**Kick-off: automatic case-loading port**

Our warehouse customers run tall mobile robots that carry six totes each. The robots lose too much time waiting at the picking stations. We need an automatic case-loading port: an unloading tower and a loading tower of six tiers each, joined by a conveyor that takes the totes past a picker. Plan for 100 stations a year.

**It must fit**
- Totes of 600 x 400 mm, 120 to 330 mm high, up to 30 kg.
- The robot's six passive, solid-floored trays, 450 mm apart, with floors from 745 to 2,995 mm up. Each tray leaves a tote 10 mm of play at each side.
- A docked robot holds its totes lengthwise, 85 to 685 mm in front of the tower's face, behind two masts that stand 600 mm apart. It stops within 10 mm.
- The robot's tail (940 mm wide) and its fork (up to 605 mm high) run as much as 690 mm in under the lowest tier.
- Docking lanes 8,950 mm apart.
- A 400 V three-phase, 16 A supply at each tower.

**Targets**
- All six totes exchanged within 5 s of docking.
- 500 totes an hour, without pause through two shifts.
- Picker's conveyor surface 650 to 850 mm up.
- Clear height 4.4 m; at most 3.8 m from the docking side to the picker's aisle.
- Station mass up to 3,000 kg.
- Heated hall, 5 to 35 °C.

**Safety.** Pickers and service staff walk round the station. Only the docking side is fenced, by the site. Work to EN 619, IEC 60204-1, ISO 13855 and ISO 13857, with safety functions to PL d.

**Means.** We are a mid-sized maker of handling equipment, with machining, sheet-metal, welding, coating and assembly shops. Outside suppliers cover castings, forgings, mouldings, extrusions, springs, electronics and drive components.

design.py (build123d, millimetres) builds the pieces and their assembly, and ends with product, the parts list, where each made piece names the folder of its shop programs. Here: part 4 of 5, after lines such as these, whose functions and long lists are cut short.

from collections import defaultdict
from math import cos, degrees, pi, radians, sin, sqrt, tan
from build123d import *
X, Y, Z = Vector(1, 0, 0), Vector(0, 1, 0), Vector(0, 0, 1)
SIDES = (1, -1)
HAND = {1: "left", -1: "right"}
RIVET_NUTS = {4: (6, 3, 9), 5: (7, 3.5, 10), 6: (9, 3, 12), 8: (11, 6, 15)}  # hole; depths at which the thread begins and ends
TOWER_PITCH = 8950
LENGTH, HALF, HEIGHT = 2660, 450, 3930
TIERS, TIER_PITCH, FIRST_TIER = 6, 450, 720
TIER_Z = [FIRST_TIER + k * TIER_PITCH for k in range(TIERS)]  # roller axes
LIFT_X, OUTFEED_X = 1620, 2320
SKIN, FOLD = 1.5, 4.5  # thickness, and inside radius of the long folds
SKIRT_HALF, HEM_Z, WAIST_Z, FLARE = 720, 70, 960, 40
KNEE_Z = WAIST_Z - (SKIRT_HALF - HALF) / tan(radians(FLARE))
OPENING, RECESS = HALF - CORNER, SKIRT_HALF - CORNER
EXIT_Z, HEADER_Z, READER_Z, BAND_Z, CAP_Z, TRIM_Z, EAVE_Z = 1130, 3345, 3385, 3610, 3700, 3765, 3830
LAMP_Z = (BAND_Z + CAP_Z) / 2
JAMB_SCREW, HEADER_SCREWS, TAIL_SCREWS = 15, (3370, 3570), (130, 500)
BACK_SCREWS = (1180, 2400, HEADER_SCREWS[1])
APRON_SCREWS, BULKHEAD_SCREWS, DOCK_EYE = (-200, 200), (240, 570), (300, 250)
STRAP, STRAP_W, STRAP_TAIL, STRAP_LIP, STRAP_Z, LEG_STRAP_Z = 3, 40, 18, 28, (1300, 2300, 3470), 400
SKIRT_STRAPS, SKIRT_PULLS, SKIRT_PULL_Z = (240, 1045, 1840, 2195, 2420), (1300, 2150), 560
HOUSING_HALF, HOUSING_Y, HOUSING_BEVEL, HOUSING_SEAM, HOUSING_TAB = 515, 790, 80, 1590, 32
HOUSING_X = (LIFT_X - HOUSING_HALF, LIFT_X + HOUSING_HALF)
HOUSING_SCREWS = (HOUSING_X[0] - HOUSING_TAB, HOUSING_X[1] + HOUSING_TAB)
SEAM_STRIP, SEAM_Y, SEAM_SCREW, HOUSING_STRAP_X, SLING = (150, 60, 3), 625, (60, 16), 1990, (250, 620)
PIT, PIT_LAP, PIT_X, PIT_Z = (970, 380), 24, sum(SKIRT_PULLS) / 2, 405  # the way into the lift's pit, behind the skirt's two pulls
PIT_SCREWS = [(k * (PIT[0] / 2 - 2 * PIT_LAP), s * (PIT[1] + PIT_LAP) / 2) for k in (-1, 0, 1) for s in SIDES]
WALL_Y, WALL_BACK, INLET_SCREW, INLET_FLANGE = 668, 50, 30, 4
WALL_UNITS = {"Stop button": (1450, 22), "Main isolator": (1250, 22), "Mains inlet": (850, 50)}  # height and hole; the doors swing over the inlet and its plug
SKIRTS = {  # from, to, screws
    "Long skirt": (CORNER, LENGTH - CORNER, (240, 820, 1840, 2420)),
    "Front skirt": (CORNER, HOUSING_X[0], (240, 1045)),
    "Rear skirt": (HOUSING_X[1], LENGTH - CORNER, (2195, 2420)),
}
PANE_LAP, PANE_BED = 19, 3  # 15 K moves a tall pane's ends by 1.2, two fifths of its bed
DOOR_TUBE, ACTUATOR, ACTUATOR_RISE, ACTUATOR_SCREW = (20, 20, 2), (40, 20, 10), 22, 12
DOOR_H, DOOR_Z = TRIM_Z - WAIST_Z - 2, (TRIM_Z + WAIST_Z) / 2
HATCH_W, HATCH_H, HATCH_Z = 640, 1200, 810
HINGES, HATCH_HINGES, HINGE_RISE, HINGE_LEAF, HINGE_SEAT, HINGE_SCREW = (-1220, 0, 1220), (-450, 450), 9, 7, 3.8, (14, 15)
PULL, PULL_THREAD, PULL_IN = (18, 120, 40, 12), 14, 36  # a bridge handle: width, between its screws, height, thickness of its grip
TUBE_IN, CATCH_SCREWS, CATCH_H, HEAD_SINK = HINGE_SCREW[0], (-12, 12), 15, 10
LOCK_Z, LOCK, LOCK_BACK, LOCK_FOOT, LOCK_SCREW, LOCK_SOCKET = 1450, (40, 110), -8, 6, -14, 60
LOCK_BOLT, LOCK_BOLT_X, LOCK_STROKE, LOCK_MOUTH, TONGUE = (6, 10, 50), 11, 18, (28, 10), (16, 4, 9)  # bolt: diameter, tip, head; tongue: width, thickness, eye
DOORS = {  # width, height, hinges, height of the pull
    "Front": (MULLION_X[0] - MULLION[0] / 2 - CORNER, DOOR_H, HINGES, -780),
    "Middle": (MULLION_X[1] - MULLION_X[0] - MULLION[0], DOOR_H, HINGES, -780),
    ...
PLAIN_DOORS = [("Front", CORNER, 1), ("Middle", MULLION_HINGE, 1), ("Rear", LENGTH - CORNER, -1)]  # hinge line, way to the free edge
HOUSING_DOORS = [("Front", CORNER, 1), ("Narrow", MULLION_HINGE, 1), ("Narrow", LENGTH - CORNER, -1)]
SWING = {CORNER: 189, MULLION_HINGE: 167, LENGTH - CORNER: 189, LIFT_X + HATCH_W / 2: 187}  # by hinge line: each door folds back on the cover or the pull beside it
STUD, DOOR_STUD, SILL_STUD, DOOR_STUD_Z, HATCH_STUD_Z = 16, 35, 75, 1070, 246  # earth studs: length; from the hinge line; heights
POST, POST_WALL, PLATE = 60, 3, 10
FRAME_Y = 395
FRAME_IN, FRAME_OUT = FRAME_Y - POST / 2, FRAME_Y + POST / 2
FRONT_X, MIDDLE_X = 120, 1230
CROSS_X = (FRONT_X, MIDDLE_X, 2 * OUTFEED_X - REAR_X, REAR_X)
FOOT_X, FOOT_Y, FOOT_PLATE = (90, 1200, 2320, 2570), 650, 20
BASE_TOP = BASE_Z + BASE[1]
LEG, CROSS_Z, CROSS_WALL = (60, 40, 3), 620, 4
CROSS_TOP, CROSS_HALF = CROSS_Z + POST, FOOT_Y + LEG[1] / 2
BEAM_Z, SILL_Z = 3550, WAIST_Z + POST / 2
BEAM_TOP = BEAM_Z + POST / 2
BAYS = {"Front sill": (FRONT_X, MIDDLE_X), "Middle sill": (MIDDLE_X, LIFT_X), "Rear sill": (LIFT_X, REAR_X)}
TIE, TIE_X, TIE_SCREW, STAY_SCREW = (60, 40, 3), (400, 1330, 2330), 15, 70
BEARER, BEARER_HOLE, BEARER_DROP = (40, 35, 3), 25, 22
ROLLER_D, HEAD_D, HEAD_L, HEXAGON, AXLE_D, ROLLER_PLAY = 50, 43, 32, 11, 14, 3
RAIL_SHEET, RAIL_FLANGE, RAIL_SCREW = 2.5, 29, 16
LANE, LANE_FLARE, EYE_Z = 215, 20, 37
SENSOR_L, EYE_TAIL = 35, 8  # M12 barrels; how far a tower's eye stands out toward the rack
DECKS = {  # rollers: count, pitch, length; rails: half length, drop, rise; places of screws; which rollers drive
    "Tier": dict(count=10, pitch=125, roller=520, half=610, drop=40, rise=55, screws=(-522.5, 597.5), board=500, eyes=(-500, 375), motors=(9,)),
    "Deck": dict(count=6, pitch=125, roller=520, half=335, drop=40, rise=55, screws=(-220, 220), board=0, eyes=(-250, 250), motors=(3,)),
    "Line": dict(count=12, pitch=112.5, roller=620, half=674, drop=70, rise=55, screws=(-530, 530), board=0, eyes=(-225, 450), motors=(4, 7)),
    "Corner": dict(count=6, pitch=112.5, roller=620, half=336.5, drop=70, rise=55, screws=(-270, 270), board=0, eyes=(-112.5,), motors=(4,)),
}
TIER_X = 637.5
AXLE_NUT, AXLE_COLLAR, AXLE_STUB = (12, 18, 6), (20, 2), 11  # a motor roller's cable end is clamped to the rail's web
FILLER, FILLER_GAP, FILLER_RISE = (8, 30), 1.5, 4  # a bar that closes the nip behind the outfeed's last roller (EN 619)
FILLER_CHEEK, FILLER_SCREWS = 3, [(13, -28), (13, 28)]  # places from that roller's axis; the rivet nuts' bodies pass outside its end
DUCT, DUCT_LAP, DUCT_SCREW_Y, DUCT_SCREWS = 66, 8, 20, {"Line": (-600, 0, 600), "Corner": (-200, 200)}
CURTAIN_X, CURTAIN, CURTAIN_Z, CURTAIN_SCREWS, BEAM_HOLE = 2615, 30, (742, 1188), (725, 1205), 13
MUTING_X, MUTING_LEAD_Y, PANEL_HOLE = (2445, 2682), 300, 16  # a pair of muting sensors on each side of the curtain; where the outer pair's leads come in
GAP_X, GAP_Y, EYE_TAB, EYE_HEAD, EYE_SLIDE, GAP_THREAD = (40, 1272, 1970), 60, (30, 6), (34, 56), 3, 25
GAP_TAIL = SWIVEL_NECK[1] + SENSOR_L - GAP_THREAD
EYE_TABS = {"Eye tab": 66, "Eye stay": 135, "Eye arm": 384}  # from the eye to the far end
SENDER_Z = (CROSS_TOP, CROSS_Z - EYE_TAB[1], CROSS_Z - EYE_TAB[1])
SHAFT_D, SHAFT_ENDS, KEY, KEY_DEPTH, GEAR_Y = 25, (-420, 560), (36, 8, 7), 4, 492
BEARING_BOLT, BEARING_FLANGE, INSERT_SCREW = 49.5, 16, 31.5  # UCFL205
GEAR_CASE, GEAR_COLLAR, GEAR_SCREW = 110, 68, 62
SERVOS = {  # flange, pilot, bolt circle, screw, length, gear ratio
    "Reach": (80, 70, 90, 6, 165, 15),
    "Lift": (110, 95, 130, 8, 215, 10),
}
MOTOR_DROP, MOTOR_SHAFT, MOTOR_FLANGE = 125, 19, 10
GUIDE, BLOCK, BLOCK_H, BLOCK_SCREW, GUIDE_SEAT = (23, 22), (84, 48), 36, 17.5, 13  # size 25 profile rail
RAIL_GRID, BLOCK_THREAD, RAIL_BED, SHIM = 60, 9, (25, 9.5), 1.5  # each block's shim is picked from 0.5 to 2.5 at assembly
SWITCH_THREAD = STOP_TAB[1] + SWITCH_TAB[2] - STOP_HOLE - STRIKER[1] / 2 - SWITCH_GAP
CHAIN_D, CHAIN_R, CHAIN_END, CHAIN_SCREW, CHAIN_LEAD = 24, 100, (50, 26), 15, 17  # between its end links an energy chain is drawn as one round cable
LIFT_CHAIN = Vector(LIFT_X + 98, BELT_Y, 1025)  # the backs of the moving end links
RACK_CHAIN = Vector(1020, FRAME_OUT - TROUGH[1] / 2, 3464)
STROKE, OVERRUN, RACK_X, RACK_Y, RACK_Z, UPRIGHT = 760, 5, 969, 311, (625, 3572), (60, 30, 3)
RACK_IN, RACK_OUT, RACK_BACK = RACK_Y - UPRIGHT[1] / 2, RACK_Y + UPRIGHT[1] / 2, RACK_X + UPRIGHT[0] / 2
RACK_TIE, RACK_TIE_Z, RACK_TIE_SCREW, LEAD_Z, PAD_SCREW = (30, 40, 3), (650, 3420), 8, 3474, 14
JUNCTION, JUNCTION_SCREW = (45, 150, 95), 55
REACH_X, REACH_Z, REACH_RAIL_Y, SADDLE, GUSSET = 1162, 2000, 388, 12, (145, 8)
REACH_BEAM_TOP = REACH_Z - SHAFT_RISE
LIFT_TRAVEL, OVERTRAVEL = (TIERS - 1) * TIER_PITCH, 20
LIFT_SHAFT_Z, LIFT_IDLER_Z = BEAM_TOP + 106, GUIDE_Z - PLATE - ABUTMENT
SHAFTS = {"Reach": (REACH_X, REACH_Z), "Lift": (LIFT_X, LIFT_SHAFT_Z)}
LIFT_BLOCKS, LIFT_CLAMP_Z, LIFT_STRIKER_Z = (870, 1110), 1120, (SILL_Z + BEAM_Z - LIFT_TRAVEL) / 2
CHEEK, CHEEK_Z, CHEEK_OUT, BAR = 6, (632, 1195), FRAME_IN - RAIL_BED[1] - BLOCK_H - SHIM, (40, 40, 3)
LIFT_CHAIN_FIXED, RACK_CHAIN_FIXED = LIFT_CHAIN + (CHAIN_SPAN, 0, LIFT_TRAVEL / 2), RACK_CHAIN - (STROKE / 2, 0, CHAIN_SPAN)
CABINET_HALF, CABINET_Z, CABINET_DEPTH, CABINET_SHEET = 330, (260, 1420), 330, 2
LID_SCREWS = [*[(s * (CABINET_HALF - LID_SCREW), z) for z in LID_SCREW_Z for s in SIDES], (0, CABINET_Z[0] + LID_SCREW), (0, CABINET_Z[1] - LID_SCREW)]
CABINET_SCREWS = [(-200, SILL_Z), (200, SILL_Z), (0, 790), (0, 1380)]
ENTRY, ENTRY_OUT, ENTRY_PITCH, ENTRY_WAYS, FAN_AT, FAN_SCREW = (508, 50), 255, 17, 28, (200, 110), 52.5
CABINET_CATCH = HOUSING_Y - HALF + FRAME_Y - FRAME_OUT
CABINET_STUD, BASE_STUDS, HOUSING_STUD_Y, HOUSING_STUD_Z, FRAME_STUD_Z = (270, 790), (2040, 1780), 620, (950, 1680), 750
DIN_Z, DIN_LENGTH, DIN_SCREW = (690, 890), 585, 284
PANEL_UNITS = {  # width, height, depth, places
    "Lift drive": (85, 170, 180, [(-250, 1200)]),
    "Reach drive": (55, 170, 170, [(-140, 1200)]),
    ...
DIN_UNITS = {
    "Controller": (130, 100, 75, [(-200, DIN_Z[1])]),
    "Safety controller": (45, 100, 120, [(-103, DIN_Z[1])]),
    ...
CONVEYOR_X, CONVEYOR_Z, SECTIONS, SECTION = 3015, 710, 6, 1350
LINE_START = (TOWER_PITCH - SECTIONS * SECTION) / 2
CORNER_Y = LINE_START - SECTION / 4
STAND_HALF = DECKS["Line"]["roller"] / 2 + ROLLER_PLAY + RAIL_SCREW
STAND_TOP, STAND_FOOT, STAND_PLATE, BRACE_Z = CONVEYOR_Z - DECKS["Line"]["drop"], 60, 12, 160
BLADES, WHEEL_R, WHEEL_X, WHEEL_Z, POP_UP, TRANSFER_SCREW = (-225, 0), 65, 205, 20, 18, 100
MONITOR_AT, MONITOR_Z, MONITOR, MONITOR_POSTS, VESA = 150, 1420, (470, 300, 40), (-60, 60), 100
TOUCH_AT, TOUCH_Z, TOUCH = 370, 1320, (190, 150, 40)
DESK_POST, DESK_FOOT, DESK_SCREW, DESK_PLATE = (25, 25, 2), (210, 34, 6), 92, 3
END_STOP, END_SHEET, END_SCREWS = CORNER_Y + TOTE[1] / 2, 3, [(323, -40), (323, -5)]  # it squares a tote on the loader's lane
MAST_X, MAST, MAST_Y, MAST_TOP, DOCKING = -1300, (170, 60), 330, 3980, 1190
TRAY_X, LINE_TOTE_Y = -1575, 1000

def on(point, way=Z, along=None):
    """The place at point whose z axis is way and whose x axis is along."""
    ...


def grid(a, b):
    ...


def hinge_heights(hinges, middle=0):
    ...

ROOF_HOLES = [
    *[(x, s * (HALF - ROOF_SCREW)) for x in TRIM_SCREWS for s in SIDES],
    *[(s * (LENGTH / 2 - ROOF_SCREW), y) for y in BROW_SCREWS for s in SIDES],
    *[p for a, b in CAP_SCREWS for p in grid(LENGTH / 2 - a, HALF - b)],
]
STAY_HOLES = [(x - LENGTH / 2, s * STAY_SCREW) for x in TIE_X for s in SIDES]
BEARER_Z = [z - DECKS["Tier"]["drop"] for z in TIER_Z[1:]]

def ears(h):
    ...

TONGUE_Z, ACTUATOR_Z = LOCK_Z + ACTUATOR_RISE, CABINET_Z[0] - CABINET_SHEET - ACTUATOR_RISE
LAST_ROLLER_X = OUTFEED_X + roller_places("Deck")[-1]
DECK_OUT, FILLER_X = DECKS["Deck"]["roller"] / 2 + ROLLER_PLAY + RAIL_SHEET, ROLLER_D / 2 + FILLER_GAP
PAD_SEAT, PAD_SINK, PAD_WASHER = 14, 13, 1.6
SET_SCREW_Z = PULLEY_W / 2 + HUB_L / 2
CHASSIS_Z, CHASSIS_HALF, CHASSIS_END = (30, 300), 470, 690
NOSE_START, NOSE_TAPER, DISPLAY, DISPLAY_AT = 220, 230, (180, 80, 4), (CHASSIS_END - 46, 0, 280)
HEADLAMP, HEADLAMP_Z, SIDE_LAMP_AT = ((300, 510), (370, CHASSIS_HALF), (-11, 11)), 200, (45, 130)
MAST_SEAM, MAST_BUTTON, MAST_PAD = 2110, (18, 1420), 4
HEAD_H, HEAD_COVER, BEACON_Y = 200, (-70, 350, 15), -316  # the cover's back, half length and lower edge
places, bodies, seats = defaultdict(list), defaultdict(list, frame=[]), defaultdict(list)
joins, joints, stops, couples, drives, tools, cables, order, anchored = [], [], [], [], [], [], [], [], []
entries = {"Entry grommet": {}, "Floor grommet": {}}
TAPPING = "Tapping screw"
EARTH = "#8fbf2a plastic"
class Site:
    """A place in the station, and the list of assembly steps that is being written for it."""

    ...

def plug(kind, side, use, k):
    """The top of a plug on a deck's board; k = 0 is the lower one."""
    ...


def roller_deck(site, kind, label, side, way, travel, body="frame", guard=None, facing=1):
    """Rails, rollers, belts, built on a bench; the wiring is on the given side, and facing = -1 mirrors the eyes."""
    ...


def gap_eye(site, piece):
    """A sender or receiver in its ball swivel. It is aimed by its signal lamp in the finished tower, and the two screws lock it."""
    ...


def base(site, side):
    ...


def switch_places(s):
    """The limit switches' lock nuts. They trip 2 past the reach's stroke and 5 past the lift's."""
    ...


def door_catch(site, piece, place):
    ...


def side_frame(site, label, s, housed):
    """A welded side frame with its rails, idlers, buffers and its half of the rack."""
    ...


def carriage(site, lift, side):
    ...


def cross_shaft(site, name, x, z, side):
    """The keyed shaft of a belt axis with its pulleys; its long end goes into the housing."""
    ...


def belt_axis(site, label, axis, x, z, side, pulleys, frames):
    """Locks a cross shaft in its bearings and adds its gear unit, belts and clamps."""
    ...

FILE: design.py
def shim_cheek(site, lift, s):
    """Shims take up what the welded widths stray; the cheek, free above its beams, gives to what is left."""
    for z, way in zip(LIFT_BLOCKS, (-X, Z)):
        site.put("Block shim", on((LIFT_X, s * CHEEK_OUT, z), s * Y, Z), way, 150, lift)
    site.screws("Cap screw M6x14", [(LIFT_X + u, s * (CHEEK_OUT - CHEEK), z + v) for z in LIFT_BLOCKS for u, v in grid(BLOCK_SCREW, BLOCK_SCREW)], -s * Y, lift)


def filler(site):
    """The bar behind the outfeed's last roller, welded between two cheeks that are screwed to the rails."""
    bench = site.bench()
    bar = bench.put("Filler bar", Pos(FILLER_X, 0, FILLER_RISE))
    for s in SIDES:
        bench.put("Filler cheek", Pos(0, s * (DECK_OUT + FILLER_CHEEK / 2), 0), s * Y, weld=[bar])
    site.fit(bench, X)
    for s in SIDES:
        site.screws("Button screw M5x12", [(u, s * (DECK_OUT + FILLER_CHEEK), v) for u, v in FILLER_SCREWS], s * Y)


def muting_pair(site, x, y):
    """Two sensors of short range that face each other across the lane: only what is as wide as a tote covers both."""
    for s in SIDES:
        site.put("Muting sensor", on((x, s * y, FIRST_TIER + EYE_Z), s * Y, X), s * Y, 40)


def mechanism(site, label, side):
    reach, lift = f"{label} reach", f"{label} lift"
    site.joint(reach, "slide", "frame", (RACK_X, 0, REACH_BEAM_TOP + GUIDE[1]), -X, range=[-OVERRUN, STROKE + OVERRUN])
    site.joint(lift, "slide", "frame", (LIFT_X, 0, LIFT_CLAMP_Z), Z, range=[-OVERTRAVEL, LIFT_TRAVEL + OVERTRAVEL])
    base(site, side)
    frames = {side: side_frame(site, label, side, True)}
    strikers = carriage(site, lift, side)
    shim_cheek(site, lift, side)
    pulleys = {axis: cross_shaft(site, f"{label} {axis.lower()} shaft", *at, side) for axis, at in SHAFTS.items()}
    frames[-side] = side_frame(site, label, -side, False)
    shim_cheek(site, lift, -side)
    for x, gap, piece in zip(TIE_X, GAP_X, ("Eye arm", "Eye tab", "Eye arm")):
        bench, eye = site.bench(), Pos(gap, side * GAP_Y, BEAM_TOP)
        tie = bench.put("Top tie", Pos(x, 0, BEAM_TOP + TIE[1] / 2))
        bench.put(piece, eye, -Z, weld=[tie])
        gap_eye(bench.at(eye), "Gap receiver")
        site.fit(bench, Z, 250)
        site.screws("Cap screw M6x16", [(x + u, v, BEAM_TOP + TIE[2]) for u, v in grid(TIE_SCREW, FRAME_Y)], Z, path=[Z * 80])
    for axis, at in SHAFTS.items():
        belt_axis(site, label, axis, *at, side, pulleys[axis], frames)
    ends = [(reach, -OVERRUN), (reach, STROKE + OVERRUN), (lift, -OVERTRAVEL), (lift, LIFT_TRAVEL + OVERTRAVEL)]
    for (joint, at), buffer in zip(ends, frames[side]["buffers"]):
        stops.append({"joint": joint, "at": at, "between": [frames[side]["reach striker"] if joint == reach else strikers[side], buffer]})
    for z in RACK_TIE_Z:
        site.put("Rack tie", Pos(RACK_BACK + RACK_TIE[0] / 2, 0, z), X, body=reach)
        site.screws("Cap screw M6x16", [(RACK_BACK + RACK_TIE[2], u, z + v) for u, v in grid(RACK_Y, RACK_TIE_SCREW)], X, reach)
    site.put("Finger junction", Pos(RACK_BACK, 0, RACK_TIE_Z[1]), -X, body=reach)
    site.screws("Cap screw M6x20", [(RACK_BACK - 8, s * JUNCTION_SCREW, RACK_TIE_Z[1]) for s in SIDES], -X, reach)
    for z in BEARER_Z:
        for x, way in ((FRONT_X - POST / 2, X), (MIDDLE_X + POST / 2, -X)):
            bearer = site.at(on((x, 0, z), Z, way))
            bearer.put("Tier bearer", Pos(), -X)
            bearer.screws("Cap screw M6x16", [(-BEARER[2], s * FRAME_Y, -BEARER_DROP) for s in SIDES], -X)
    for k, z in enumerate(TIER_Z):
        roller_deck(site.at(Pos(TIER_X, 0, z)), "Tier", f"{label} tier {k + 1}", side, -X, 1300)
    roller_deck(site.at(Pos(LIFT_X, 0, FIRST_TIER)), "Deck", f"{label} deck", side, X, 1400, lift)
    roller_deck(site.at(Pos(OUTFEED_X, 0, FIRST_TIER)), "Deck", f"{label} outfeed", side, X, 700, guard="Tower nip guard")
    filler(site.at(Pos(LAST_ROLLER_X, 0, FIRST_TIER)))
    muting_pair(site, MUTING_X[0], DECK_OUT)


def cabinet(site, side):
    here = site.at(on((LIFT_X, side * FRAME_OUT, 0), Z, side * X))
    bench, t = here.bench(), CABINET_SHEET
    shell = bench.put("Cabinet body", Pos(0, 0, CABINET_Z[0]))
    ends = [bench.put("Cabinet end", on((0, 0, z), -s * Z, -s * X), -s * Z, weld=[shell]) for z, s in zip(CABINET_Z, SIDES)]
    bench.put("Earth stud", on((CABINET_STUD[0], t, CABINET_STUD[1]), Y), Y, 360, weld=[shell])
    for end, piece, z in zip(ends, ("Floor grommet", "Entry grommet"), (CABINET_Z[0], CABINET_Z[1] + t)):
        bench.put(piece, on((0, ENTRY_OUT, z), Z, side * X), Z, 20, snap=[end])
    bench.put("Cabinet plug", on((0, t, LIFT_IDLER_Z), Y), Y, 360, snap=[shell])
    door_catch(bench, "Door catch", on((side * (TUBE_IN - HATCH_W / 2), CABINET_CATCH, CABINET_Z[0] - t), -Z, Y))
    bench.put("Fan", Pos(*FAN_AT, CABINET_Z[1] + t))
    bench.screws("Cap screw M4x35", [(FAN_AT[0] + u, FAN_AT[1] + v, CABINET_Z[1] + t + 25) for u, v in grid(FAN_SCREW, FAN_SCREW)], Z)
    rails = {z: bench.put("DIN rail", on((0, t, z), Y, X), Y, 360) for z in DIN_Z}
    bench.screws("Cap screw M5x12", [(s * DIN_SCREW, t + 1, z) for z in DIN_Z for s in SIDES], Y)
    for name, (*_, spots) in DIN_UNITS.items():
        for x, z in spots:
            bench.put(name, on((x, t, z), Y, X), Y, 360, snap=[rails[z]])
    for name, (_, h, _, [(x, z)]) in PANEL_UNITS.items():
        bench.put(name, on((x, t, z), Y, X), Y, 360)
        bench.screws("Cap screw M5x16", [(x, t + 4, z + e) for e in ears(h)], Y)
    here.fit(bench, Y, 300)
    here.screws("Cap screw M6x16", [(x, t, z) for x, z in CABINET_SCREWS], Y, path=[Y * 400])
    here.put("Cabinet lid", on((0, CABINET_DEPTH, sum(CABINET_Z) / 2), Y, X), Y)
    here.screws("Button screw M5x12", [(x, CABINET_DEPTH + SKIN, z) for x, z in LID_SCREWS], Y)


def hang_door(site, name, kind, x, y, z, way, stud_z, earth):
    s, (w, high, hinges, pull), locked = (1 if y > 0 else -1), DOORS[kind], kind != "Cabinet"
    bench, out, skin = site.bench(), s * Y, y - s * SKIN
    frame, free = skin - s * DOOR_TUBE[1] / 2, x + way * (w - TUBE_IN)
    stiles = [bench.put("Door stile" if locked else "Cabinet stile", on((u, frame, z), Z, s * X), -out, body=name) for u in (x + way * TUBE_IN, free)]
    ends = [on((x + way * (TUBE_IN + DOOR_TUBE[0] / 2), frame, z + k * (high / 2 - TUBE_IN)), way * X, -out) for k in SIDES]
    transoms = [bench.put(f"{kind} transom", place, -out, body=name, weld=stiles) for place in ends]
    pan = bench.put(f"{kind} door {HAND[-s * way]}", on((x, y, z), out, -s * X), out, body=name, weld=stiles + transoms)  # stitch welds
    stud = Vector(x + way * DOOR_STUD, skin, stud_z)
    bench.put("Earth stud", on(stud, -out), -out, body=name, weld=[pan])
    tape = bench.put(f"{kind} glazing tape", on((x + way * w / 2, skin, z), -out, X), -out, body=name, glue=[pan])
    bench.put(f"{kind} pane", on((x + way * w / 2, skin - s * PANE_BED, z), -out, X), -out, body=name, glue=[tape])
    actuator = bench.at(on((free, skin - s * DOOR_TUBE[1], TONGUE_Z if locked else ACTUATOR_Z), -out, Z))
    actuator.put("Lock tongue" if locked else "Door actuator", Pos(), body=name)
    actuator.screws("Button screw M5x16", [(k * ACTUATOR_SCREW, 0, HINGE_SEAT) for k in SIDES], Z, name)
    handle = bench.at(on((x + way * (w - PULL_IN), y, z + pull), out, Z))
    handle.put("Door pull", Pos(), Z, 30, name)
    handle.screws("Button screw M5x12", [(k * PULL[1] / 2, 0, -SKIN) for k in SIDES], -Z, name)
    site.fit(bench, out)
    unlocked = {"after": {f"{name} bolt": LOCK_STROKE}} if locked else {}
    if locked:  # the lock's auxiliary release holds its bolt up
        site.steps[-1]["aside"] = {bolt: [0, 0, LOCK_STROKE] for bolt in bodies[f"{name} bolt"]}
    for h in hinges:
        place = on((x, y, z + h), out, way * X)
        site.step([site.copy("Fixed leaf", place), site.copy("Door leaf", place, name)], out, 30)
    for k, body in ((-way, "frame"), (way, name)):
        site.screws("Button screw M5x16", [(x + k * HINGE_SCREW[0], y + s * HINGE_SEAT, h) for h in hinge_heights(hinges, z)], out, body)
    site.joint(name, "hinge", "frame", (x, y + s * HINGE_RISE, z), s * way * Z, range=[0, SWING[x]], **unlocked)  # unlocked, it is held shut by a magnet
    bow = stud - out * 45
    corners = [(bow.X, bow.Y, earth[-1].Z), bow] if locked else [(stud.X, earth[-1].Y, stud.Z)]
    site.cable(4, [*earth, *corners, stud - out * STUD], then=name, finish=EARTH)

def tower_end(site, front):
    """The corner covers, panels and light band of one end; x points into the tower."""
    for s in SIDES:
        bench, hand = site.bench(), HAND[s]
        upright = bench.put(f"Corner upright {hand}", Pos(0, s * HALF, WAIST_Z))
        shoulder = bench.put(f"Corner shoulder {hand}", Pos(0, s * HALF, WAIST_Z) * Rot(s * FLARE, 0, 0), -Z, weld=[upright])
        leg = bench.put(f"Corner leg {hand}", Pos(0, s * SKIRT_HALF, KNEE_Z), -Z, weld=[shoulder])
        straps = [(leg, FOOT_Y - LEG[1] / 2, LEG_STRAP_Z), *[(upright, FRAME_IN, z) for z in STRAP_Z]]
        for cover, y, z in straps:
            bench.put("Corner strap", on((FRONT_X, s * y, z), -s * Y, X), X, weld=[cover])
        site.fit(bench, [Z * 10, -X * 200])
        for cover, y, z in straps:
            path = [-s * Y * 150, -X * 200] if cover == leg else [-s * Y * 40, X * 120, s * Y * 200]
            site.screws("Cap screw M6x16", [(FRONT_X, s * (y - STRAP), z)], -s * Y, path=path)
    site.put("Header" if front else "Back panel", Pos(0, 0, BAND_Z), -X)
    panel = site.put("Apron" if front else "Tail panel", Pos(), -X, 160)
    for s in SIDES:
        jamb = [(JAMB_SCREW, s * (OPENING - SKIN), z) for z in (HEADER_SCREWS if front else BACK_SCREWS)]
        site.screws(TAPPING, jamb, -s * Y, path=None if front else [-s * Y * 20, X * 30, Z * 2700])
        if not front:
            site.screws(TAPPING, [(JAMB_SCREW, s * (RECESS - SKIN), z) for z in TAIL_SCREWS], -s * Y, path=[-s * Y * 20, X * 200, Z * 900])
            site.put("Panel grommet", on((0, s * MUTING_LEAD_Y, FIRST_TIER + EYE_Z), -X), -X, 20, snap=[panel])
    if front:
        site.screws("Button screw M6x16", [(FRONT_X, y, CROSS_Z - SKIN) for y in APRON_SCREWS], -Z)
        site.put("Code reader", on((0, 0, READER_Z), -X), -X)
        site.put("Sensor nut", on((SKIN, 0, READER_Z), X), X, 30)
    site.put("Light bar", on((FRONT_X - POST / 2, 0, LAMP_Z), -X, Y), -X, 100)
    site.screws("Cap screw M6x16", [(FRONT_X - POST / 2 - 5, s * FRAME_Y, LAMP_Z) for s in SIDES], -X)
    site.put("Light diffuser", Pos(0, 0, BAND_Z + 0.5), -X, 200)
    for s in SIDES:
        site.put("Diffuser spacer", on((FRONT_X, s * FRAME_OUT, LAMP_Z), s * Y), Z, 80)
        site.put("Diffuser sleeve", on((FRONT_X, s * HALF, LAMP_Z), -s * Y), s * Y, 20)
        site.put("Washer M6", on((FRONT_X, s * HALF, LAMP_Z), s * Y), s * Y, 20)
        site.screws("Button screw M6x40", [(FRONT_X, s * (HALF + PAD_WASHER), LAMP_Z)], s * Y)


def covers(site, label, side):
    tower_end(site, True)
    tower_end(site.at(on((LENGTH, 0, 0), Z, -X)), False)
    muting_pair(site, MUTING_X[1], DECK_OUT + FILLER_CHEEK)
    for name, (start, end, screws) in SKIRTS.items():
        bench, s = site.bench(), -side if name == "Long skirt" else side
        piece, along = (f"{name} {HAND[s]}", X) if name == "Long skirt" else (name, s * X)
        sheet = bench.put(piece, on(((start + end) / 2, 0, 0), Z, along))
        straps = [x for x in SKIRT_STRAPS if start < x < end]
        for x in straps:
            bench.put("Skirt strap", on((x, s * FOOT_Y, BASE_TOP), Z, s * Y), -s * Y, weld=[sheet])
        site.fit(bench, s * Y, 400)
        site.screws("Cap screw M6x16", [(x, s * FOOT_Y, BASE_TOP + STRAP) for x in straps], Z)
        site.screws("Button screw M6x16", [(x, s * FRAME_Y, WAIST_Z - SKIN) for x in screws], -Z)
    pit = site.at(on((PIT_X, -side * SKIRT_HALF, PIT_Z), -side * Y, side * X))
    pit.put("Pit cover", Pos())
    pit.screws("Button screw M5x12", [(*p, SKIN) for p in PIT_SCREWS], Z)
    for x in TIE_X:
        site.put("Roof stay", Pos(x, 0, BEAM_TOP + TIE[1]), Z, 200)
        site.screws("Cap screw M6x16", [(x, s * STAY_SCREW / 2, BEAM_TOP + TIE[1] + 2) for s in SIDES], Z)
    top = site.at(Pos(LENGTH / 2, 0, HEIGHT))
    top.put("Roof", Pos(0, 0, -2 * SKIN))
    top.screws(TAPPING, [(*p, -SKIN) for p in STAY_HOLES], Z)
    for s in SIDES:
        top.put("Top trim", on((0, s * HALF, 0), Z, s * X), s * Y, 120)
        top.put("Brow", on((s * LENGTH / 2, 0, 0), Z, -s * Y), s * X, 120)
        top.put("Corner cap", on((s * LENGTH / 2, s * HALF, CAP_Z - HEIGHT), Z, -s * X), Z, 250)
        top.put("Corner cap", on((s * LENGTH / 2, -s * HALF, CAP_Z - HEIGHT), Z, s * Y), Z, 250)
    top.screws(TAPPING, [(*p, 0) for p in ROOF_HOLES], Z)
    bench = site.at(Pos(LIFT_X, 0, 0)).bench()
    lower = bench.put(f"Lower housing {HAND[side]}", Pos())
    strips = [on((s * (HOUSING_HALF - SKIN), side * SEAM_Y, HOUSING_SEAM), s * X, s * Y) for s in SIDES]
    for place in strips:
        bench.put("Seam strip", place, weld=[lower])
    bench.put("Housing strap", on((HOUSING_STRAP_X - LIFT_X, side * FOOT_Y, BASE_TOP), Z, side * Y), -side * Y, weld=[lower])
    bench.put("Earth stud", on((HOUSING_HALF - SKIN, side * HOUSING_STUD_Y, HOUSING_STUD_Z[0]), -X), -X, weld=[lower])
    for name, (z, _) in WALL_UNITS.items():
        wall = bench.at(on((HOUSING_HALF, side * WALL_Y, z), X, Z))
        wall.put(name, Pos())
        wall.put(f"{name} back", Pos(), -Z, 40)
    wall.screws(TAPPING, [(*p, INLET_FLANGE) for p in grid(INLET_SCREW, INLET_SCREW)], Z)
    site.fit(bench, side * Y, 400)
    site.screws("Button screw M6x16", [(x, side * (FRAME_OUT + SKIN), SILL_Z) for x in HOUSING_SCREWS], side * Y)
    site.screws("Cap screw M6x16", [(HOUSING_STRAP_X, side * FOOT_Y, BASE_TOP + STRAP)], Z)
    housing = site.at(Pos(LIFT_X, 0, 0))  # its upper part carries no wiring but an earth lead, and comes off alone to bare both gear units
    bench = housing.bench()
    upper = bench.put("Upper housing", on((0, 0, 0), Z, side * X))
    bench.put("Housing cap", on((0, 0, HEIGHT), Z, side * X), weld=[upper])  # a corner seam all along its lower edge, dressed smooth
    bench.put("Earth stud", on((HOUSING_HALF - SKIN, side * HOUSING_STUD_Y, HOUSING_STUD_Z[1]), -X), -X, weld=[upper])
    site.fit(bench, side * Y, 400)
    site.screws("Button screw M6x16", [(x, side * (FRAME_OUT + SKIN), BEAM_Z) for x in HOUSING_SCREWS], side * Y)
    for place in strips:
        housing.at(place).screws("Button screw M5x12", [(s * SEAM_SCREW[0], SEAM_SCREW[1], SKIN) for s in SIDES], Z)
    sill_top = SILL_Z + POST / 2
    for s, row in ((-side, PLAIN_DOORS), (side, HOUSING_DOORS)):
        for k, (kind, x, way) in enumerate(row):
            stud = Vector(x + way * SILL_STUD, s * FRAME_Y, sill_top + STUD)
            hang_door(site, f"{label} {HAND[s]} door {k + 1}", kind, x, s * HALF, DOOR_Z, way, DOOR_STUD_Z, [stud, stud + Z * 140])
    earth = [Vector(BASE_STUDS[1], side * FOOT_Y, z) for z in (BASE_TOP + STUD, HATCH_STUD_Z)]
    hang_door(site, f"{label} cabinet door", "Cabinet", LIFT_X + HATCH_W / 2, side * HOUSING_Y, HATCH_Z, -1, HATCH_STUD_Z, earth)


def entry(up, k, d):
    """The x of way k through the cabinet's roof or floor, pierced for a lead of diameter d."""
    x = (k - (ENTRY_WAYS - 1) / 2) * ENTRY_PITCH
    entries["Entry grommet" if up else "Floor grommet"][x] = d
    return LIFT_X + x


def wiring(site, label, side):
    """A tower's fixed leads and its two cable chains; y counts toward the housing. Plugs and cable ties are left off"""
    used, riser = defaultdict(int), FRAME_OUT + ENTRY_OUT

    def sided(p):
        return Vector(p.X, side * p.Y, p.Z)

    def run(d, corners, **words):
        site.cable(d, [sided(Vector(p)) for p in corners], **words)

    def terminal(unit, which=0):
        w, h, d, spots = {**DIN_UNITS, **PANEL_UNITS}[unit]
        row, column = divmod(used[unit, which], (w - 8) // 12)
        used[unit, which] += 1
        return Vector(LIFT_X + side * (spots[which][0] + 10 - w / 2 + 12 * column), FRAME_OUT + CABINET_SHEET + d, spots[which][1] + 12 - 12 * row)

    def lead(d, unit, up, onward, **words):
        """From a unit, through the cabinet's roof or floor as far as the height of the next corner, and on."""
        start, x = terminal(unit), entry(up, used[up], d)
        used[up] += 1
        inside = CABINET_Z[1] - 60 if up else CABINET_Z[0] + 60
        run(d, [start, (start.X, riser, start.Z), (x, riser, inside), (x, riser, Vector(onward[0]).Z), *onward], **words)

    def bus(kind, x, z, k):
        end = plug(kind, 1, "bus", k) + Vector(x, 0, z)
        return [end + Y * 26, end]

    links = [("Breaker", 0, "Mains filter", 0), ("Mains filter", 0, "Contactor", 0), ("Contactor", 0, "Contactor", 1), ("Mains filter", 0, "Logic supply", 0)]
    links += [("Contactor", 1, unit, 0) for unit in ("Lift drive", "Reach drive", "Roller supply", "Finger supply")]
    links += [("Logic supply", 0, unit, 0) for unit in ("Controller", "Safety controller", "Network switch", "Bus gateway", "Lift drive", "Reach drive", "Terminal row")]
    links += [("Safety controller", 0, *unit) for unit in (("Network switch", 0), ("Contactor", 0), ("Contactor", 1), ("Lift drive", 0), ("Reach drive", 0), ("Terminal row", 0))]
    links += [("Network switch", 0, unit, 0) for unit in ("Controller", "Bus gateway", "Lift drive", "Reach drive")]
    links += [("Roller supply", 0, "Terminal row", 0), ("Controller", 0, "Terminal row", 0), ("Lift drive", 0, "Braking resistor", 0)]
    links += [("Contactor", 1, "Roller supply", 1), ("Roller supply", 1, "Terminal row", 0), ("Finger supply", 0, "Terminal row", 0), ("Bus gateway", 0, "Terminal row", 0)]
    links += [("Roller supply", 0, "Brake chopper", 0)]
    for k, (a, i, b, j) in enumerate(links):
        a, b, y = terminal(a, i), terminal(b, j), riser - 50 + 6 * (k % 7)
        run(5, [a, (a.X, y, a.Z), (b.X, y, b.Z), b], finish="grey plastic")

    tails = [(place * Pos(0, 0, SENSOR_L - SWITCH_THREAD)).position for place in switch_places(1)]
    gap, low = HOUSING_X[0] + 25, tails[0].Z - 170
    for tail, z in zip(tails, (low + 30, low)):
        lead(4, "Controller", True, [(gap, 600, z), (gap, FRAME_Y, z), (tail.X, FRAME_Y, z), tail])
    for axis, x, z in (("Reach", REACH_X, REACH_Z), ("Lift", LIFT_X, LIFT_SHAFT_Z)):
        for d, rise, colour in ((7, 15, "green plastic"), (10, 70, "orange plastic")):
            socket = Vector(x, GEAR_Y + SERVOS[axis][0] / 2 + 18, z - MOTOR_DROP - SERVOS[axis][4] + rise)
            lead(d, f"{axis} drive", True, [socket + Y * 45, socket], finish=colour)
    beside = tails[2] - X * 30
    lead(4, "Controller", True, [(beside.X, beside.Y, 1520), beside, tails[2]])
    lead(4, "Controller", True, [tails[3] + Vector(-30, 200, 0), tails[3] - X * 30, tails[3]])
    first = bus("Tier", TIER_X, TIER_Z[-1], 1)
    lead(7, "Terminal row", True, [(first[0].X, 600, first[0].Z + 150), first[0] + Z * 150, *first])
    lowest = bus("Tier", TIER_X, TIER_Z[0], 0)[1]
    lead(7, "Terminal row", True, [(lowest.X, 570, 1500), (lowest.X, 570, lowest.Z), lowest])
    for group in (TIER_Z[:TIERS // 2], TIER_Z[TIERS // 2:]):
        for low, high in zip(group, group[1:]):
            run(7, [*bus("Tier", TIER_X, high, 0)[::-1], *bus("Tier", TIER_X, low, 1)])
    over, lamp = LAMP_Z - 5, FRONT_X - POST / 2
    lead(4, "Controller", True, [(1420, 600, over), (1420, 130, over), (130, 130, over), (130, 0, READER_Z), (20, 0, READER_Z)])
    lead(4, "Controller", True, [(1440, 600, over), (1440, 160, over), (lamp, 160, over)])
    front, *others = (Vector(x, GAP_Y, BEAM_TOP + GAP_TAIL) for x in GAP_X)
    lead(4, "Controller", True, [(1460, 600, over), (1460, 190, over), (300, 190, over), (200, GAP_Y, front.Z + 16), front + Z * 16, front])
    for eye in others:
        lead(4, "Controller", True, [(eye.X, 600, over), (eye.X, GAP_Y, over), eye])
    lead(4, "Controller", True, [(1780, 600, over), (1780, 160, over), (LENGTH - lamp, 160, over)])
    half, middle = CHAIN_END[0] / 2, CHAIN_D / 2
    fixed, moving = RACK_CHAIN_FIXED + (-half, 0, CHAIN_LEAD), RACK_CHAIN - (half, 0, CHAIN_LEAD)
    lead(9, "Terminal row", True, [(gap, 600, fixed.Z - 62), (gap, fixed.Y, fixed.Z - 62), fixed - (55, 0, 62), fixed - X * 55, fixed])
    round_upright = [(RACK_X + u, y, moving.Z) for u, y in ((-8, moving.Y), (-41, RACK_OUT + 12), (-41, RACK_IN - 30), (6, 170), (6, JUNCTION[1] / 2))]
    run(9, [moving, *round_upright], body=f"{label} reach")
    fixed, moving = RACK_CHAIN_FIXED + (half, 0, middle), RACK_CHAIN + (half, 0, -middle)
    site.chain(sided(fixed), sided(moving), X, f"{label} reach")
    fixed, moving = LIFT_CHAIN_FIXED + (-CHAIN_LEAD, 0, half), LIFT_CHAIN + (CHAIN_LEAD, 0, half)
    lead(7, "Terminal row", True, [fixed + Z * 80, fixed])
    deck, inside = bus("Deck", LIFT_X, FIRST_TIER, 1), moving - Y * 49
    run(7, [moving, moving + Z * 30, inside + Z * 30, inside - Z * 250, deck[0] + X * 58, *deck], body=f"{label} lift")
    fixed, moving = LIFT_CHAIN_FIXED - (middle, 0, half), LIFT_CHAIN + (middle, 0, -half)
    site.chain(sided(fixed), sided(moving), -Z, f"{label} lift")
    backs = {name: Vector(HOUSING_X[1] - SKIN - WALL_BACK, WALL_Y, z) for name, (z, _) in WALL_UNITS.items()}
    for d, unit, back, reach in ((5, "Safety controller", backs["Stop button"], 40), (10, "Breaker", backs["Main isolator"] + Z * 10, 85)):
        lead(d, unit, True, [(back.X - reach, WALL_Y, 1540), back - X * reach, back], finish="yellow plastic" if d == 5 else "black rubber")
    run(10, [backs["Mains inlet"], backs["Mains inlet"] - X * 50, backs["Main isolator"] - Vector(50, 0, 10), backs["Main isolator"] - Z * 10])
    fan = Vector(LIFT_X + side * FAN_AT[0], FRAME_OUT + FAN_AT[1] + 60, CABINET_Z[1] + 20)
    lead(3, "Terminal row", True, [fan + Y * 30, fan])

    floor = (BASE_TOP + CABINET_Z[0]) / 2 - 5
    for s in SIDES:
        eye = Vector(MIDDLE_X - LEG[0] / 2 + EYE_TAIL, s * DOCK_EYE[0], DOCK_EYE[1])
        lead(4, "Controller", False, [(eye.X + 120, eye.Y, floor), eye + X * 40, eye])
        bar = Vector(CURTAIN_X, s * FRAME_Y, CURTAIN_Z[0])
        lead(5, "Safety controller", False, [(CROSS_X[2] - 120, bar.Y, floor), (bar.X, bar.Y, floor), bar], finish="yellow plastic")
        inner, outer = (Vector(x, s * (y + EYE_TAIL), FIRST_TIER + EYE_Z) for x, y in zip(MUTING_X, (DECK_OUT, DECK_OUT + FILLER_CHEEK)))
        for tail, x, y in ((inner, inner.X - 40, s * (MUTING_LEAD_Y + 30)), (outer, LENGTH - 20, s * MUTING_LEAD_Y)):
            lead(4, "Safety controller", False, [(CROSS_X[2] - 120, y, floor), (x, y, floor), (x, y, tail.Z), (tail.X, y, tail.Z), tail], finish="yellow plastic")
    front, *others = (Vector(x, GAP_Y, z - GAP_TAIL) for x, z in zip(GAP_X, SENDER_Z))
    x, y, z = MIDDLE_X + 45, HALF + 20, CROSS_TOP + 12
    lead(4, "Controller", False, [(x, y, floor), (x, y, z), (front.X, y, z), (front.X, y, front.Z - 16), front - Z * 16, front])
    for eye in others:
        lead(4, "Controller", False, [(eye.X, eye.Y, floor), eye])
    for s, row in ((-1, PLAIN_DOORS), (1, HOUSING_DOORS)):
        for k, (kind, x, way) in enumerate(row):
            socket, inside = Vector(x + way * (DOORS[kind][0] - TUBE_IN), s * (FRAME_Y + LOCK_BACK), LOCK_Z + LOCK_SOCKET), s * (FRAME_IN - 4)
            x, z, y = (MIDDLE_X + 45 if socket.X < LIFT_X else CROSS_X[2] - 100), 800 + 8 * k, s * (HALF + 30 + 8 * k)
            rise = [(socket.X, inside, h) for h in (z, SILL_Z + POST, LOCK_Z - 40, socket.Z)]
            on_mullion = [] if kind == "Narrow" else [(socket.X + way * 30, s * (FRAME_OUT - 3), h) for h in (SILL_Z + 130, LOCK_Z - 110)]
            lead(5, "Terminal row", False, [(x, y, floor), (x, y, z), (socket.X, y, z), *rise[:2], *on_mullion, *rise[2:], socket], finish="yellow plastic")
    catch = Vector(LIFT_X - HATCH_W / 2 + TUBE_IN, FRAME_OUT + CABINET_CATCH - 20, CABINET_Z[0] - CABINET_SHEET - 9)
    lead(4, "Terminal row", False, [(catch.X + 80, riser - 15, floor), catch - Y * 50, catch], finish="yellow plastic")
    start, stud = terminal("Terminal row"), Vector(LIFT_X + side * CABINET_STUD[0], FRAME_OUT + CABINET_SHEET + STUD, CABINET_STUD[1])
    run(5, [start, start + Y * 30, (stud.X, start.Y + 30, stud.Z), stud], finish=EARTH)
    stud = Vector(BASE_STUDS[0], FOOT_Y, BASE_TOP + STUD)
    lead(5, "Terminal row", False, [stud + Z * 22, stud], finish=EARTH)
    for s in SIDES:
        stud = Vector(MIDDLE_X + POST / 2 + STUD, s * FRAME_Y, FRAME_STUD_Z)
        lead(5, "Terminal row", False, [(stud.X + 40, stud.Y, floor), stud + X * 40, stud], finish=EARTH)
    stud, upper = (Vector(HOUSING_X[1] - SKIN - STUD, HOUSING_STUD_Y, z) for z in HOUSING_STUD_Z)
    lead(5, "Terminal row", True, [upper - X * 60, upper], finish=EARTH)
    lead(5, "Terminal row", False, [(stud.X - 60, stud.Y, floor), stud - X * 60, stud], finish=EARTH)
    last = bus("Deck", OUTFEED_X, FIRST_TIER, 0)
    lead(7, "Terminal row", False, [(1900, 500, floor), (last[0].X, last[0].Y, floor), *last])
    across = plug("Corner", 1, "bus", 0)
    end = Vector(CONVEYOR_X + across.Y, CORNER_Y, CONVEYOR_Z + across.Z)
    lead(7, "Terminal row", False, [(2030, 460, floor), (2030, 460, 4), (end.X + 25, 460, 4), (end.X + 25, 460, 560), (end.X + 25, end.Y, 560), end + X * 25, end])


def section_site(y):
    return Site().at(on((CONVEYOR_X, y, 0), Z, Y))


def conveyor_section(kind, label, y):
    """A section is built up clear of the line and pushed into it from the picker's side."""
    site, web, facing = section_site(y).bench(), STAND_HALF - RAIL_SCREW, -1 if y == TOWER_PITCH - CORNER_Y else 1
    for x in DECKS[kind]["screws"]:
        bench = site.at(Pos(x, 0, 0)).bench()
        bar = bench.put("Stand bar", Pos(0, 0, STAND_TOP - BAR[1] / 2))
        legs = [bench.put("Stand leg", on((0, s * STAND_HALF, STAND_FOOT + STAND_PLATE), Z, -s * Y), -Z, weld=[bar]) for s in SIDES]
        bench.put("Stand brace", on((0, BAR[0] / 2 - STAND_HALF, BRACE_Z), Y, -Z), X, weld=legs)
        for s, leg in zip(SIDES, legs):
            bench.put("Stand plate", Pos(0, s * STAND_HALF, STAND_FOOT), -Z, weld=[leg])
        bench.step([bench.copy("Stand foot", on((0, s * STAND_HALF, 0), Z, (X if x < 0 else -X) - s * Y)) for s in SIDES], -Z)
        site.fit(bench, -Y, 800)
    if kind == "Corner":
        transfer(site.at(on((0, 0, STAND_TOP), Z, facing * X)), label)
    roller_deck(site.at(Pos(0, 0, CONVEYOR_Z)), kind, label, -1, Z, 200, guard="Nip guard", facing=facing)
    if facing < 0:
        site.put("End stop", Pos(0, 0, CONVEYOR_Z), X)
        grip = RAIL_SHEET + END_SHEET
        for s in SIDES:
            site.bolts("Cap screw M6x16", [(x, s * (web - END_SHEET), CONVEYOR_Z + z) for x, z in END_SCREWS], -s * Y, grip)
    rail = site.at(on((0, -web, CONVEYOR_Z), Z, -X))
    rail.put(f"{kind} cover", Pos(), Y)
    rail.screws("Button screw M5x12", [(x, DUCT_SCREW_Y, DECKS[kind]["rise"] + SKIN) for x in DUCT_SCREWS[kind]], Z)
    section_site(y).fit(site, -Y, 200)


def transfer(site, label):
    """Two belts that rise between the rollers and carry a tote across them."""
    up, names = f"{label} pop-up", [f"{label} belts", f"{label} belt idlers"]
    unit = [site.copy("Transfer base", Pos()), site.copy("Transfer cassette", Pos(), up)]
    wheels = [site.copy("Transfer wheels", Pos(0, s * WHEEL_X, WHEEL_Z), name) for s, name in zip(SIDES, names)]
    belts = [site.copy("Transfer belt", on((x, -WHEEL_X, WHEEL_Z), X, Y), up) for x in BLADES]
    site.step(unit + wheels + belts, Z, 120)
    site.screws("Cap screw M6x16", [(*p, 4) for p in grid(DECKS["Corner"]["screws"][1], TRANSFER_SCREW)], Z)
    site.joint(up, "slide", "frame", (sum(BLADES) / 2, 0, -30), Z, range=[0, POP_UP])
    for s, name in zip(SIDES, names):
        site.joint(name, "hinge", up, (0, s * WHEEL_X, WHEEL_Z), X)
    couples.append({"follows": names[1], "drive": names[0], "between": wheels[::-1], "belt": belts[0]})
    drives.append({"joint": up, "by": unit, "rated": 600, "peak": 1200, "speed": 50, "brake": True})
    drives.append({"joint": names[0], "by": [unit[1], wheels[0]], "rated": 5, "peak": 10, "speed": round(degrees(500 / WHEEL_R))})


def desk(y, piece, post, z):
    """A screen that faces the picker, on posts that stand on the floor and are bolted to the conveyor's inner rail."""
    beside, t = (DESK_FOOT[1] + DESK_POST[1]) / 2, DESK_FOOT[2]
    site = section_site(y).at(Pos(0, STAND_HALF + beside, 0))
    bench, face = site.bench(), -DESK_POST[1] / 2
    foot = bench.put("Desk foot", Pos())
    uprights = [bench.put(post, Pos(x, 0, t), weld=[foot]) for x in MONITOR_POSTS]
    bench.put("Desk foot", Pos(0, -beside, STAND_TOP - t), -Y, weld=uprights)
    bench.put("Screen plate", on((0, face, z), -Y, X), -Y, weld=uprights)
    bench.put(piece, on((0, face - DESK_PLATE, z), -Y, X), -Y)
    bench.screws("Cap screw M4x10", [(u, face, z + v) for u, v in grid(VESA / 2, VESA / 2)], Y)
    site.fit(bench, Y)
    site.bolts("Cap screw M6x20", [(s * DESK_SCREW, -beside, STAND_TOP - t) for s in SIDES], -Z, t + RAIL_SHEET)
    anchored.append(foot)
    return Vector(site.point((20, face - DESK_PLATE, z - 20)))


def conveyor():
    middles = [LINE_START + (k + 0.5) * SECTION for k in range(SECTIONS)]
    row = [("Corner", "unloader corner", CORNER_Y), *[("Line", f"section {k + 1}", y) for k, y in enumerate(middles)], ("Corner", "loader corner", TOWER_PITCH - CORNER_Y)]
    for section in row:
        conveyor_section(*section)
    halves = (row[:len(row) // 2], row[len(row) // 2:])  # each hangs on its own tower
    for (_, _, a), (_, _, b) in [pair for half in halves for pair in zip(half, half[1:])]:
        start, end = (Vector(section_site(y).point(plug("Line", -1, "bus", k) + Z * CONVEYOR_Z)) for y, k in ((a, a < TOWER_PITCH / 2), (b, b > TOWER_PITCH / 2)))
        Site().cable(7, [start, start + X * 32, end + X * 32, end])
    for y in (CORNER_Y, TOWER_PITCH - CORNER_Y):
        for socket in (("motor", 1), ("pop-up", 0)):
            start = plug("Corner", -1, *socket) + Z * CONVEYOR_Z
            section_site(y).cable(5, [start, start - Y * 27, (start.X, start.Y - 27, STAND_TOP - 70), (start.X, -125, STAND_TOP - 70)])
    monitor, touch = desk(middles[3] + MONITOR_AT, "Monitor", "Monitor post", MONITOR_Z), desk(middles[2] + TOUCH_AT, "Touch panel", "Touch post", TOUCH_Z)
    for k, (back, unit, colour) in enumerate(((monitor, "Network switch", "light grey"), (touch, "Network switch", "light grey"), (touch - Y * 30, "Safety controller", "yellow"))):
        home = way_home(0, 1, unit, k)
        down = [back, back - X * 20, (back.X - 20, back.Y, home[0][2]), (home[0][0], back.Y, home[0][2])]
        Site().cable(5, [*down, *home], finish=f"{colour} plastic")
    Site().cable(5, [*way_home(TOWER_PITCH, -1, "Network switch", 3)[::-1], *way_home(0, 1, "Network switch", 3)], finish="light grey plastic")


def way_home(tower, side, unit, k):
    """Lane k from under the conveyor's stands, along the floor, to a unit in a tower's cabinet."""
    _, _, depth, [(across, high)] = DIN_UNITS[unit]
    x, y, low = CONVEYOR_X - STAND_HALF + 35, 480 + 10 * k, BASE_TOP + 18
    end, riser = Vector(LIFT_X + side * across + 7 * k - 10, FRAME_OUT + CABINET_SHEET + depth, high - 34), FRAME_OUT + ENTRY_OUT
    way = entry(False, ENTRY_WAYS - 1 - k, 5)
    corners = [(x, y, STAND_TOP - BAR[1] - 6 - 7 * k), (x, y, 3), (way, y, 3), (way, y, low), (way, riser, low)]
    corners += [(way, riser, CABINET_Z[0] + 60), (end.X, riser, end.Z), end]
    return [(u, tower + side * v, w) for u, v, w in corners]


def partner_and_totes():
    site, robot, floor = Site(), Site().at(Pos(MAST_X, 0, 0)), FIRST_TIER + ROLLER_D / 2
    unit = [robot.copy(f"Robot {name}", Pos(), "docking") for name in ("chassis", "tail", "mast", "fork")]
    nose, head = robot.at(Rot(0, 0, 180)), robot.at(Pos(0, 0, MAST_TOP))
    unit += [nose.copy("Robot nose", Pos(), "docking"), nose.copy("Robot display", on(DISPLAY_AT, X, Y), "docking")]
    unit += [nose.copy("Robot headlamp", on((0, 0, (1 - s) * HEADLAMP_Z), s * Z, X), "docking") for s in SIDES]
    unit += [robot.copy("Robot side lamp", on((SIDE_LAMP_AT[0], s * CHASSIS_HALF, SIDE_LAMP_AT[1]), s * Y, X), "docking") for s in SIDES]
    unit += [robot.copy("Robot button", on((MAST_BUTTON[0], -MAST_Y - MAST[1] / 2 - MAST_PAD, MAST_BUTTON[1]), -Y), "docking")]
    unit += [head.copy(piece, Pos(), "docking") for piece in ("Robot head", "Robot head cover")] + [head.copy("Robot beacon", Pos(0, BEACON_Y, HEAD_H), "docking")]
    unit += [site.copy("Robot tray", Pos(TRAY_X, 0, z + ROLLER_D / 2), "docking") for z in TIER_Z]
    site.step(unit, -X)
    site.joint("docking", "slide", "frame", (MAST_X, 0, 0), X, range=[0, DOCKING], loose=True)  # a free vehicle that drives itself to the dock
    loads = [(f"tote {k + 1}", "docking", (TRAY_X, 0, z + ROLLER_D / 2), X, 1330) for k, z in enumerate(TIER_Z)]
    loads.append(("lift tote", "unloader lift", (LIFT_X, 0, floor), X, CONVEYOR_X - LIFT_X))
    loads.append(("line tote", "frame", (CONVEYOR_X, LINE_TOTE_Y, CONVEYOR_Z + ROLLER_D / 2), Y, TOWER_PITCH - LINE_TOTE_Y))
    for name, carrier, point, way, travel in loads:
        site.put("Tote", Pos(*point), X if way == X else Z, min(travel, 1390) if carrier != "docking" else 700, name)
        site.joint(name, "slide", carrier, point, way, range=[0, travel], loose=True)  # fingers and rollers pass it from one carrier to the next


def lay_out():
    for label, y, side in (("unloader", 0, 1), ("loader", TOWER_PITCH, -1)):
        site = Site().at(Pos(0, y, 0))
        mechanism(site, label, side)
        cabinet(site, side)
        covers(site, label, side)
        wiring(site, label, side)
    conveyor()
    partner_and_totes()


def work_cycle():
    """The robot docks and gives up its six totes; the lift passes a tote on to the conveyor; the loader runs its stroke."""
    def fingers(label, angle):
        return {f"{label} finger {k + 1} {hand}": angle for k in range(TIERS) for hand in HAND.values()}

    def turn(mm):
        return round(degrees(2 * mm / ROLLER_D))

    def batch(mm):
        return {**{f"tote {k + 1}": mm for k in range(TIERS)}, **{f"unloader tier {k + 1} roller 10": turn(mm) for k in range(TIERS)}}

    def line(mm):
        return {"line tote": mm, **{f"section {k + 1} roller {m + 1}": turn(mm) for k in range(SECTIONS) for m in DECKS["Line"]["motors"]}}

    out = CONVEYOR_X - LIFT_X
    discharge = {"lift tote": out, "unloader deck roller 4": turn(out), "unloader outfeed roller 4": turn(out), "unloader corner belts": round(degrees(out / WHEEL_R))}
    return [
        {"move": {"docking": DOCKING, "unloader lift": TIER_PITCH * 3, "loader lift": TIER_PITCH * 3, **fingers("loader", 90), **line(750)}, "light": True, "seconds": 1.6},
        {"move": {"unloader reach": STROKE, "loader reach": STROKE, "unloader lift": TIER_PITCH * 4, "loader lift": LIFT_TRAVEL, **line(1350)}, "seconds": 1.35},
        {"move": {**fingers("unloader", 90), **fingers("loader", 0), "unloader corner pop-up": POP_UP, **line(1550)}, "seconds": 0.4},
        {"move": {"unloader reach": 0, "loader reach": 0, "unloader lift": TIER_PITCH * 1.5, **batch(STROKE - 40), **line(2150)}, "seconds": 1.35},
        {"move": {"unloader lift": 0, "loader lift": TIER_PITCH * 4, **fingers("unloader", 0), **batch(1300), **line(2550)}, "seconds": 1},
        {"move": {"loader lift": 0, **discharge, **line(3400)}, "seconds": 2.8},
    ]


# ---------------------------------------------------------------- Parts list

BLUE, DARK, BLACK, PALE = "#1f56c4 paint", "#3a3a3c paint", "#17171a paint", "#d2d3d4 paint"

def handed(*names):
    return [f"{name} {hand}" for name in names for hand in HAND.values()]


def made(material, finish, *names):
    return {name: {"folder": name.lower().replace(" ", "_"), "material": material, "finish": finish} for name in names}


def bought(what, material, finish, grams, **words):
    """The pieces of one bought unit; grams gives each piece's mass, and threads its threads."""
    threads = words.pop("threads", {})
    return {name: {"bought": what, "material": material, "finish": finish, "grams": g, **words, **({"threads": threads[name]} if name in threads else {})} for name, g in grams.items()}


def thread(male, d, pitch, points, start, end):
    return [{"male": male, "d": d, "pitch": pitch, "from": [*p, start], "to": [*p, end]} for p in points]


def set_thread(r, z, way=-X):
    return [{"male": False, "d": 6, "pitch": 1, "from": list(way * r + Z * z), "to": list(way * (SHAFT_D / 2) + Z * z)}]


def axle_thread(kind):
    end = DECKS[kind]["roller"] / 2 + ROLLER_PLAY
    return thread(True, AXLE_NUT[0], 1, MIDDLE, -end, -end - AXLE_STUB)


def energy_chain(name, length):
    """The links between its two ends stand among the cables."""
    inserts = thread(False, 5, COARSE[5], [(s * CHAIN_SCREW, 0) for s in SIDES], 0, 11)
    what = f"energy chain 26 x 24, radius {CHAIN_R}, {length} long, end links with M5 inserts"
    return bought(what, "PA6-GF30", "black plastic", {name: 30}, threads={name: inserts})


def rivet_nuts(d):
    name, (_, start, end) = f"Rivet nut M{d}", RIVET_NUTS[d]
    return bought(f"knurled blind rivet nut M{d}", "steel", "zinc steel", {name: {4: 1, 5: 1.3, 6: 3, 8: 4.8}[d]}, threads={name: thread(False, d, COARSE[d], MIDDLE, -start, -end)})


MIDDLE, COARSE = [(0, 0)], {4: 0.7, 5: 0.8, 6: 1, 8: 1.25}
PARTNER = "case-handling mobile robot with six trays"
REACH_UNIT = "servo motor 400 V 750 W, 2.39 N m, 3000 rpm, absolute encoder, 24 V holding brake, on a right-angle planetary gearbox 15:1 with keyed hollow output 25 and torque arm"
LIFT_UNIT = "servo motor 400 V 1.5 kW, 4.9 N m, 3000 rpm, multi-turn encoder, 24 V spring brake 10 N m, on a right-angle planetary gearbox 10:1 with keyed hollow output 25 and torque arm"
RUBBER_BUSH = "bonded rubber bush 16 x 40 x 20, 70 Shore A, sleeve 26 long"
DRIVER = "speed input 2.3 to 10 V, direction input 7 to 28 V, open-collector fault output"
GUARD_LOCK = "solenoid guard lock to ISO 14119, 24 V 7 W, locked by spring, holds 1000 N, door and bolt monitored in two channels, auxiliary release"
PIECES = {
    **made("steel DC01", BLUE, *handed("Corner upright", "Corner shoulder", "Corner leg"), "Top trim", "Corner strap"),
    **made("ABS", "#1f56c4 plastic", "Corner cap"),
    **made("steel DC01", DARK, "Brow", "Roof", "Header", "Back panel", "Apron", "Tail panel", "Front skirt", "Rear skirt", "Skirt strap", "Upper housing", "Housing cap"),
    **made("steel DC01", DARK, *handed("Long skirt", "Lower housing"), "Pit cover", "Seam strip", "Housing strap"),
    **made("steel DC01", "#2e2e31 paint", *handed(*[f"{kind} door" for kind in DOORS if kind != "Cabinet"])),
    **made("steel DC01", BLACK, *handed("Cabinet door"), "Chain trough"),
    **made("mild steel S235", BLACK, "Door stile", "Cabinet stile", *[f"{kind} transom" for kind in DOORS]),
    **made("acrylic", "#2e2e31 plastic", *[f"{kind} pane" for kind in DOORS if kind != "Cabinet"]),
    **made("acrylic", "#18181a plastic", "Cabinet pane"),
    **made("acrylic", "#d4f57e plastic", "Light diffuser"),
    **made("steel DC01", BLACK, "Bulkhead", "Roof stay", "Tier bearer", "Tier rail", "Deck rail"),
    **made("mild steel S235", BLACK, "Pull arm", "Push arm", "Tension lug", "Idler gusset"),
    **made("mild steel S235", BLACK, "Base beam", "Foot plate", "Base leg", "Cross beam", "Outfeed beam", "Post foot", "Corner post", "Middle post", "Guide post"),
    **made("mild steel S235", BLACK, *BAYS, "Reach beam", "Top beam", "Top tie", "Bearing plate", "Lift bearing plate", "Idler plate", "Stop tab", "Chain arm", "Chain tab"),
    **made("mild steel S235", BLACK, *handed("Rack upright", "Saddle"), "Arm root", "Rack tie", "Striker", "Clamp back", "Carriage cheek", "Carriage beam"),
    **made("mild steel S235", BLACK, "Lift rail bed", "Lift stop tab", "Switch tab", *EYE_TABS, "Saddle gusset", "Rack chain tab"),
    **made("mild steel S235", BLACK, "Lock shelf", "Lock post", "Filler bar", "Filler cheek"),
    **made("mild steel S235", DARK, "Hinge mullion", "Plain mullion"),
    **made("steel DC01", PALE, "Line rail", "Corner rail", "Low rail", "Line cover", "Corner cover", "Cabinet body", "Cabinet end", "Cabinet lid"),
    **made("mild steel S235", PALE, "Stand bar", "Stand leg", "Stand brace", "Stand plate", "Desk foot", "Monitor post", "Touch post", "Screen plate", "End stop"),
    **made("steel C45", "blackened steel", "Drive shaft", "Idler axle"),
    **made("alloy steel 42CrMo4", "blackened steel", "Finger spindle"),
    **made("alloy steel 42CrMo4", "zinc steel", "Finger"),
    **made("mild steel S235", "blackened steel", "Reach rail bed"),
    **made("aluminium 6061-T6", "aluminium", "Idler", "Reach clamp", "Lift clamp", "Finger hub", "Arm nose", "Diffuser spacer"),
    **made("stainless steel 304", "stainless steel", "Block shim", "Bed shim", "Nose shim"),
    **made("acetal (POM)", "white plastic", "Slide pad"),
    **made("FR4", "green plastic", "Zone board"),
    **bought("conveyor roller 50 x 520, poly-V head, sealed bearings, spring-loaded 11 mm hexagon axle", "steel", "zinc steel", {"Tower roller axle": 450, "Tower roller tube": 950}),
    **bought("motor roller 50 x 520, brushless 48 V 150 W, 10:1 planetary gear, spring-applied brake 3.3 N m, Hall sensors and driver inside, " + DRIVER, "steel", "zinc steel", {"Tower motor axle": 1500, "Tower motor tube": 1000},
             threads={"Tower motor axle": axle_thread("Tier")}),
    **bought("conveyor roller 50 x 620, poly-V head, sealed bearings, spring-loaded 11 mm hexagon axle", "steel", "zinc steel", {"Conveyor roller axle": 530, "Conveyor roller tube": 1130}),
    **bought("motor roller 50 x 620, brushless 48 V 50 W, 18:1 planetary gear, Hall sensors and driver inside, " + DRIVER, "steel", "zinc steel", {"Conveyor motor axle": 1350, "Conveyor motor tube": 1180},
             threads={"Conveyor motor axle": axle_thread("Line")}),
    **bought("poly-V belt 3PJ386", "rubber", "black rubber", {"Tower roller belt": 9}),
    **bought("poly-V belt 3PJ360", "rubber", "black rubber", {"Conveyor roller belt": 8}),
    **bought("snap-in finger guard for poly-V roller heads, pitch 112.5", "PP", "light grey plastic", {"Nip guard": 30}),
    **bought("snap-in finger guard for poly-V roller heads, pitch 125", "PP", "light grey plastic", {"Tower nip guard": 34}),
    **energy_chain("Lift chain end", 1480),
    **energy_chain("Rack chain end", 740),
    **bought("steel-cord toothed belt HTD 8M, 30 wide, open, cut to 2296", "TPU", "black rubber", {"Reach belt": 420}),
    **bought("steel-cord toothed belt HTD 8M, 30 wide, open, cut to 6600", "TPU", "black rubber", {"Lift belt": 1250}),
    **bought("toothed pulley HTD 40-8M-30, bore 25 H7 with keyway", "steel", "blackened steel", {"Drive pulley": 2000}, threads={"Drive pulley": set_thread(25, SET_SCREW_Z)}),
    **bought("parallel key DIN 6885 A 8 x 7 x 36", "steel", "steel", {"Key": 15}),
    **bought("flange bearing UCFL205, sealed", "cast iron", "#2a4a3a paint", {"Bearing housing": 440, "Bearing insert": 200}, threads={"Bearing insert": set_thread(17, INSERT_SCREW)}),
    **bought("profile rail HGR25 x 1000", "steel", "steel", {"Reach rail": 3210}),
    **bought("profile rail HGR25 x 2680", "steel", "steel", {"Lift rail": 8600}),
    **bought("linear ball guide block HGL25CA with wipers", "steel", "steel", {"Guide block": 510}, threads={"Guide block": thread(False, 6, 1, grid(BLOCK_SCREW, BLOCK_SCREW), BLOCK_H, BLOCK_H - BLOCK_THREAD)}),
    **bought(REACH_UNIT, "aluminium", "aluminium", {"Reach gearbox": 3000}),
    **bought(REACH_UNIT, "aluminium", "black paint", {"Reach motor": 2600}),
    **bought(REACH_UNIT, "steel", "steel", {"Reach gear output": 1300, "Reach gear input": 400, "Reach rotor": 900}, threads={"Reach gear output": set_thread(22.5, GEAR_SCREW, Y)}),
    **bought(LIFT_UNIT, "aluminium", "aluminium", {"Lift gearbox": 4500}),
    **bought(LIFT_UNIT, "aluminium", "black paint", {"Lift motor": 5300}),
    **bought(LIFT_UNIT, "steel", "steel", {"Lift gear output": 1300, "Lift gear input": 400, "Lift rotor": 1200}, threads={"Lift gear output": set_thread(22.5, GEAR_SCREW, Y)}),
    **bought(RUBBER_BUSH, "rubber NR", "black rubber", {"Torque bush": 20}),
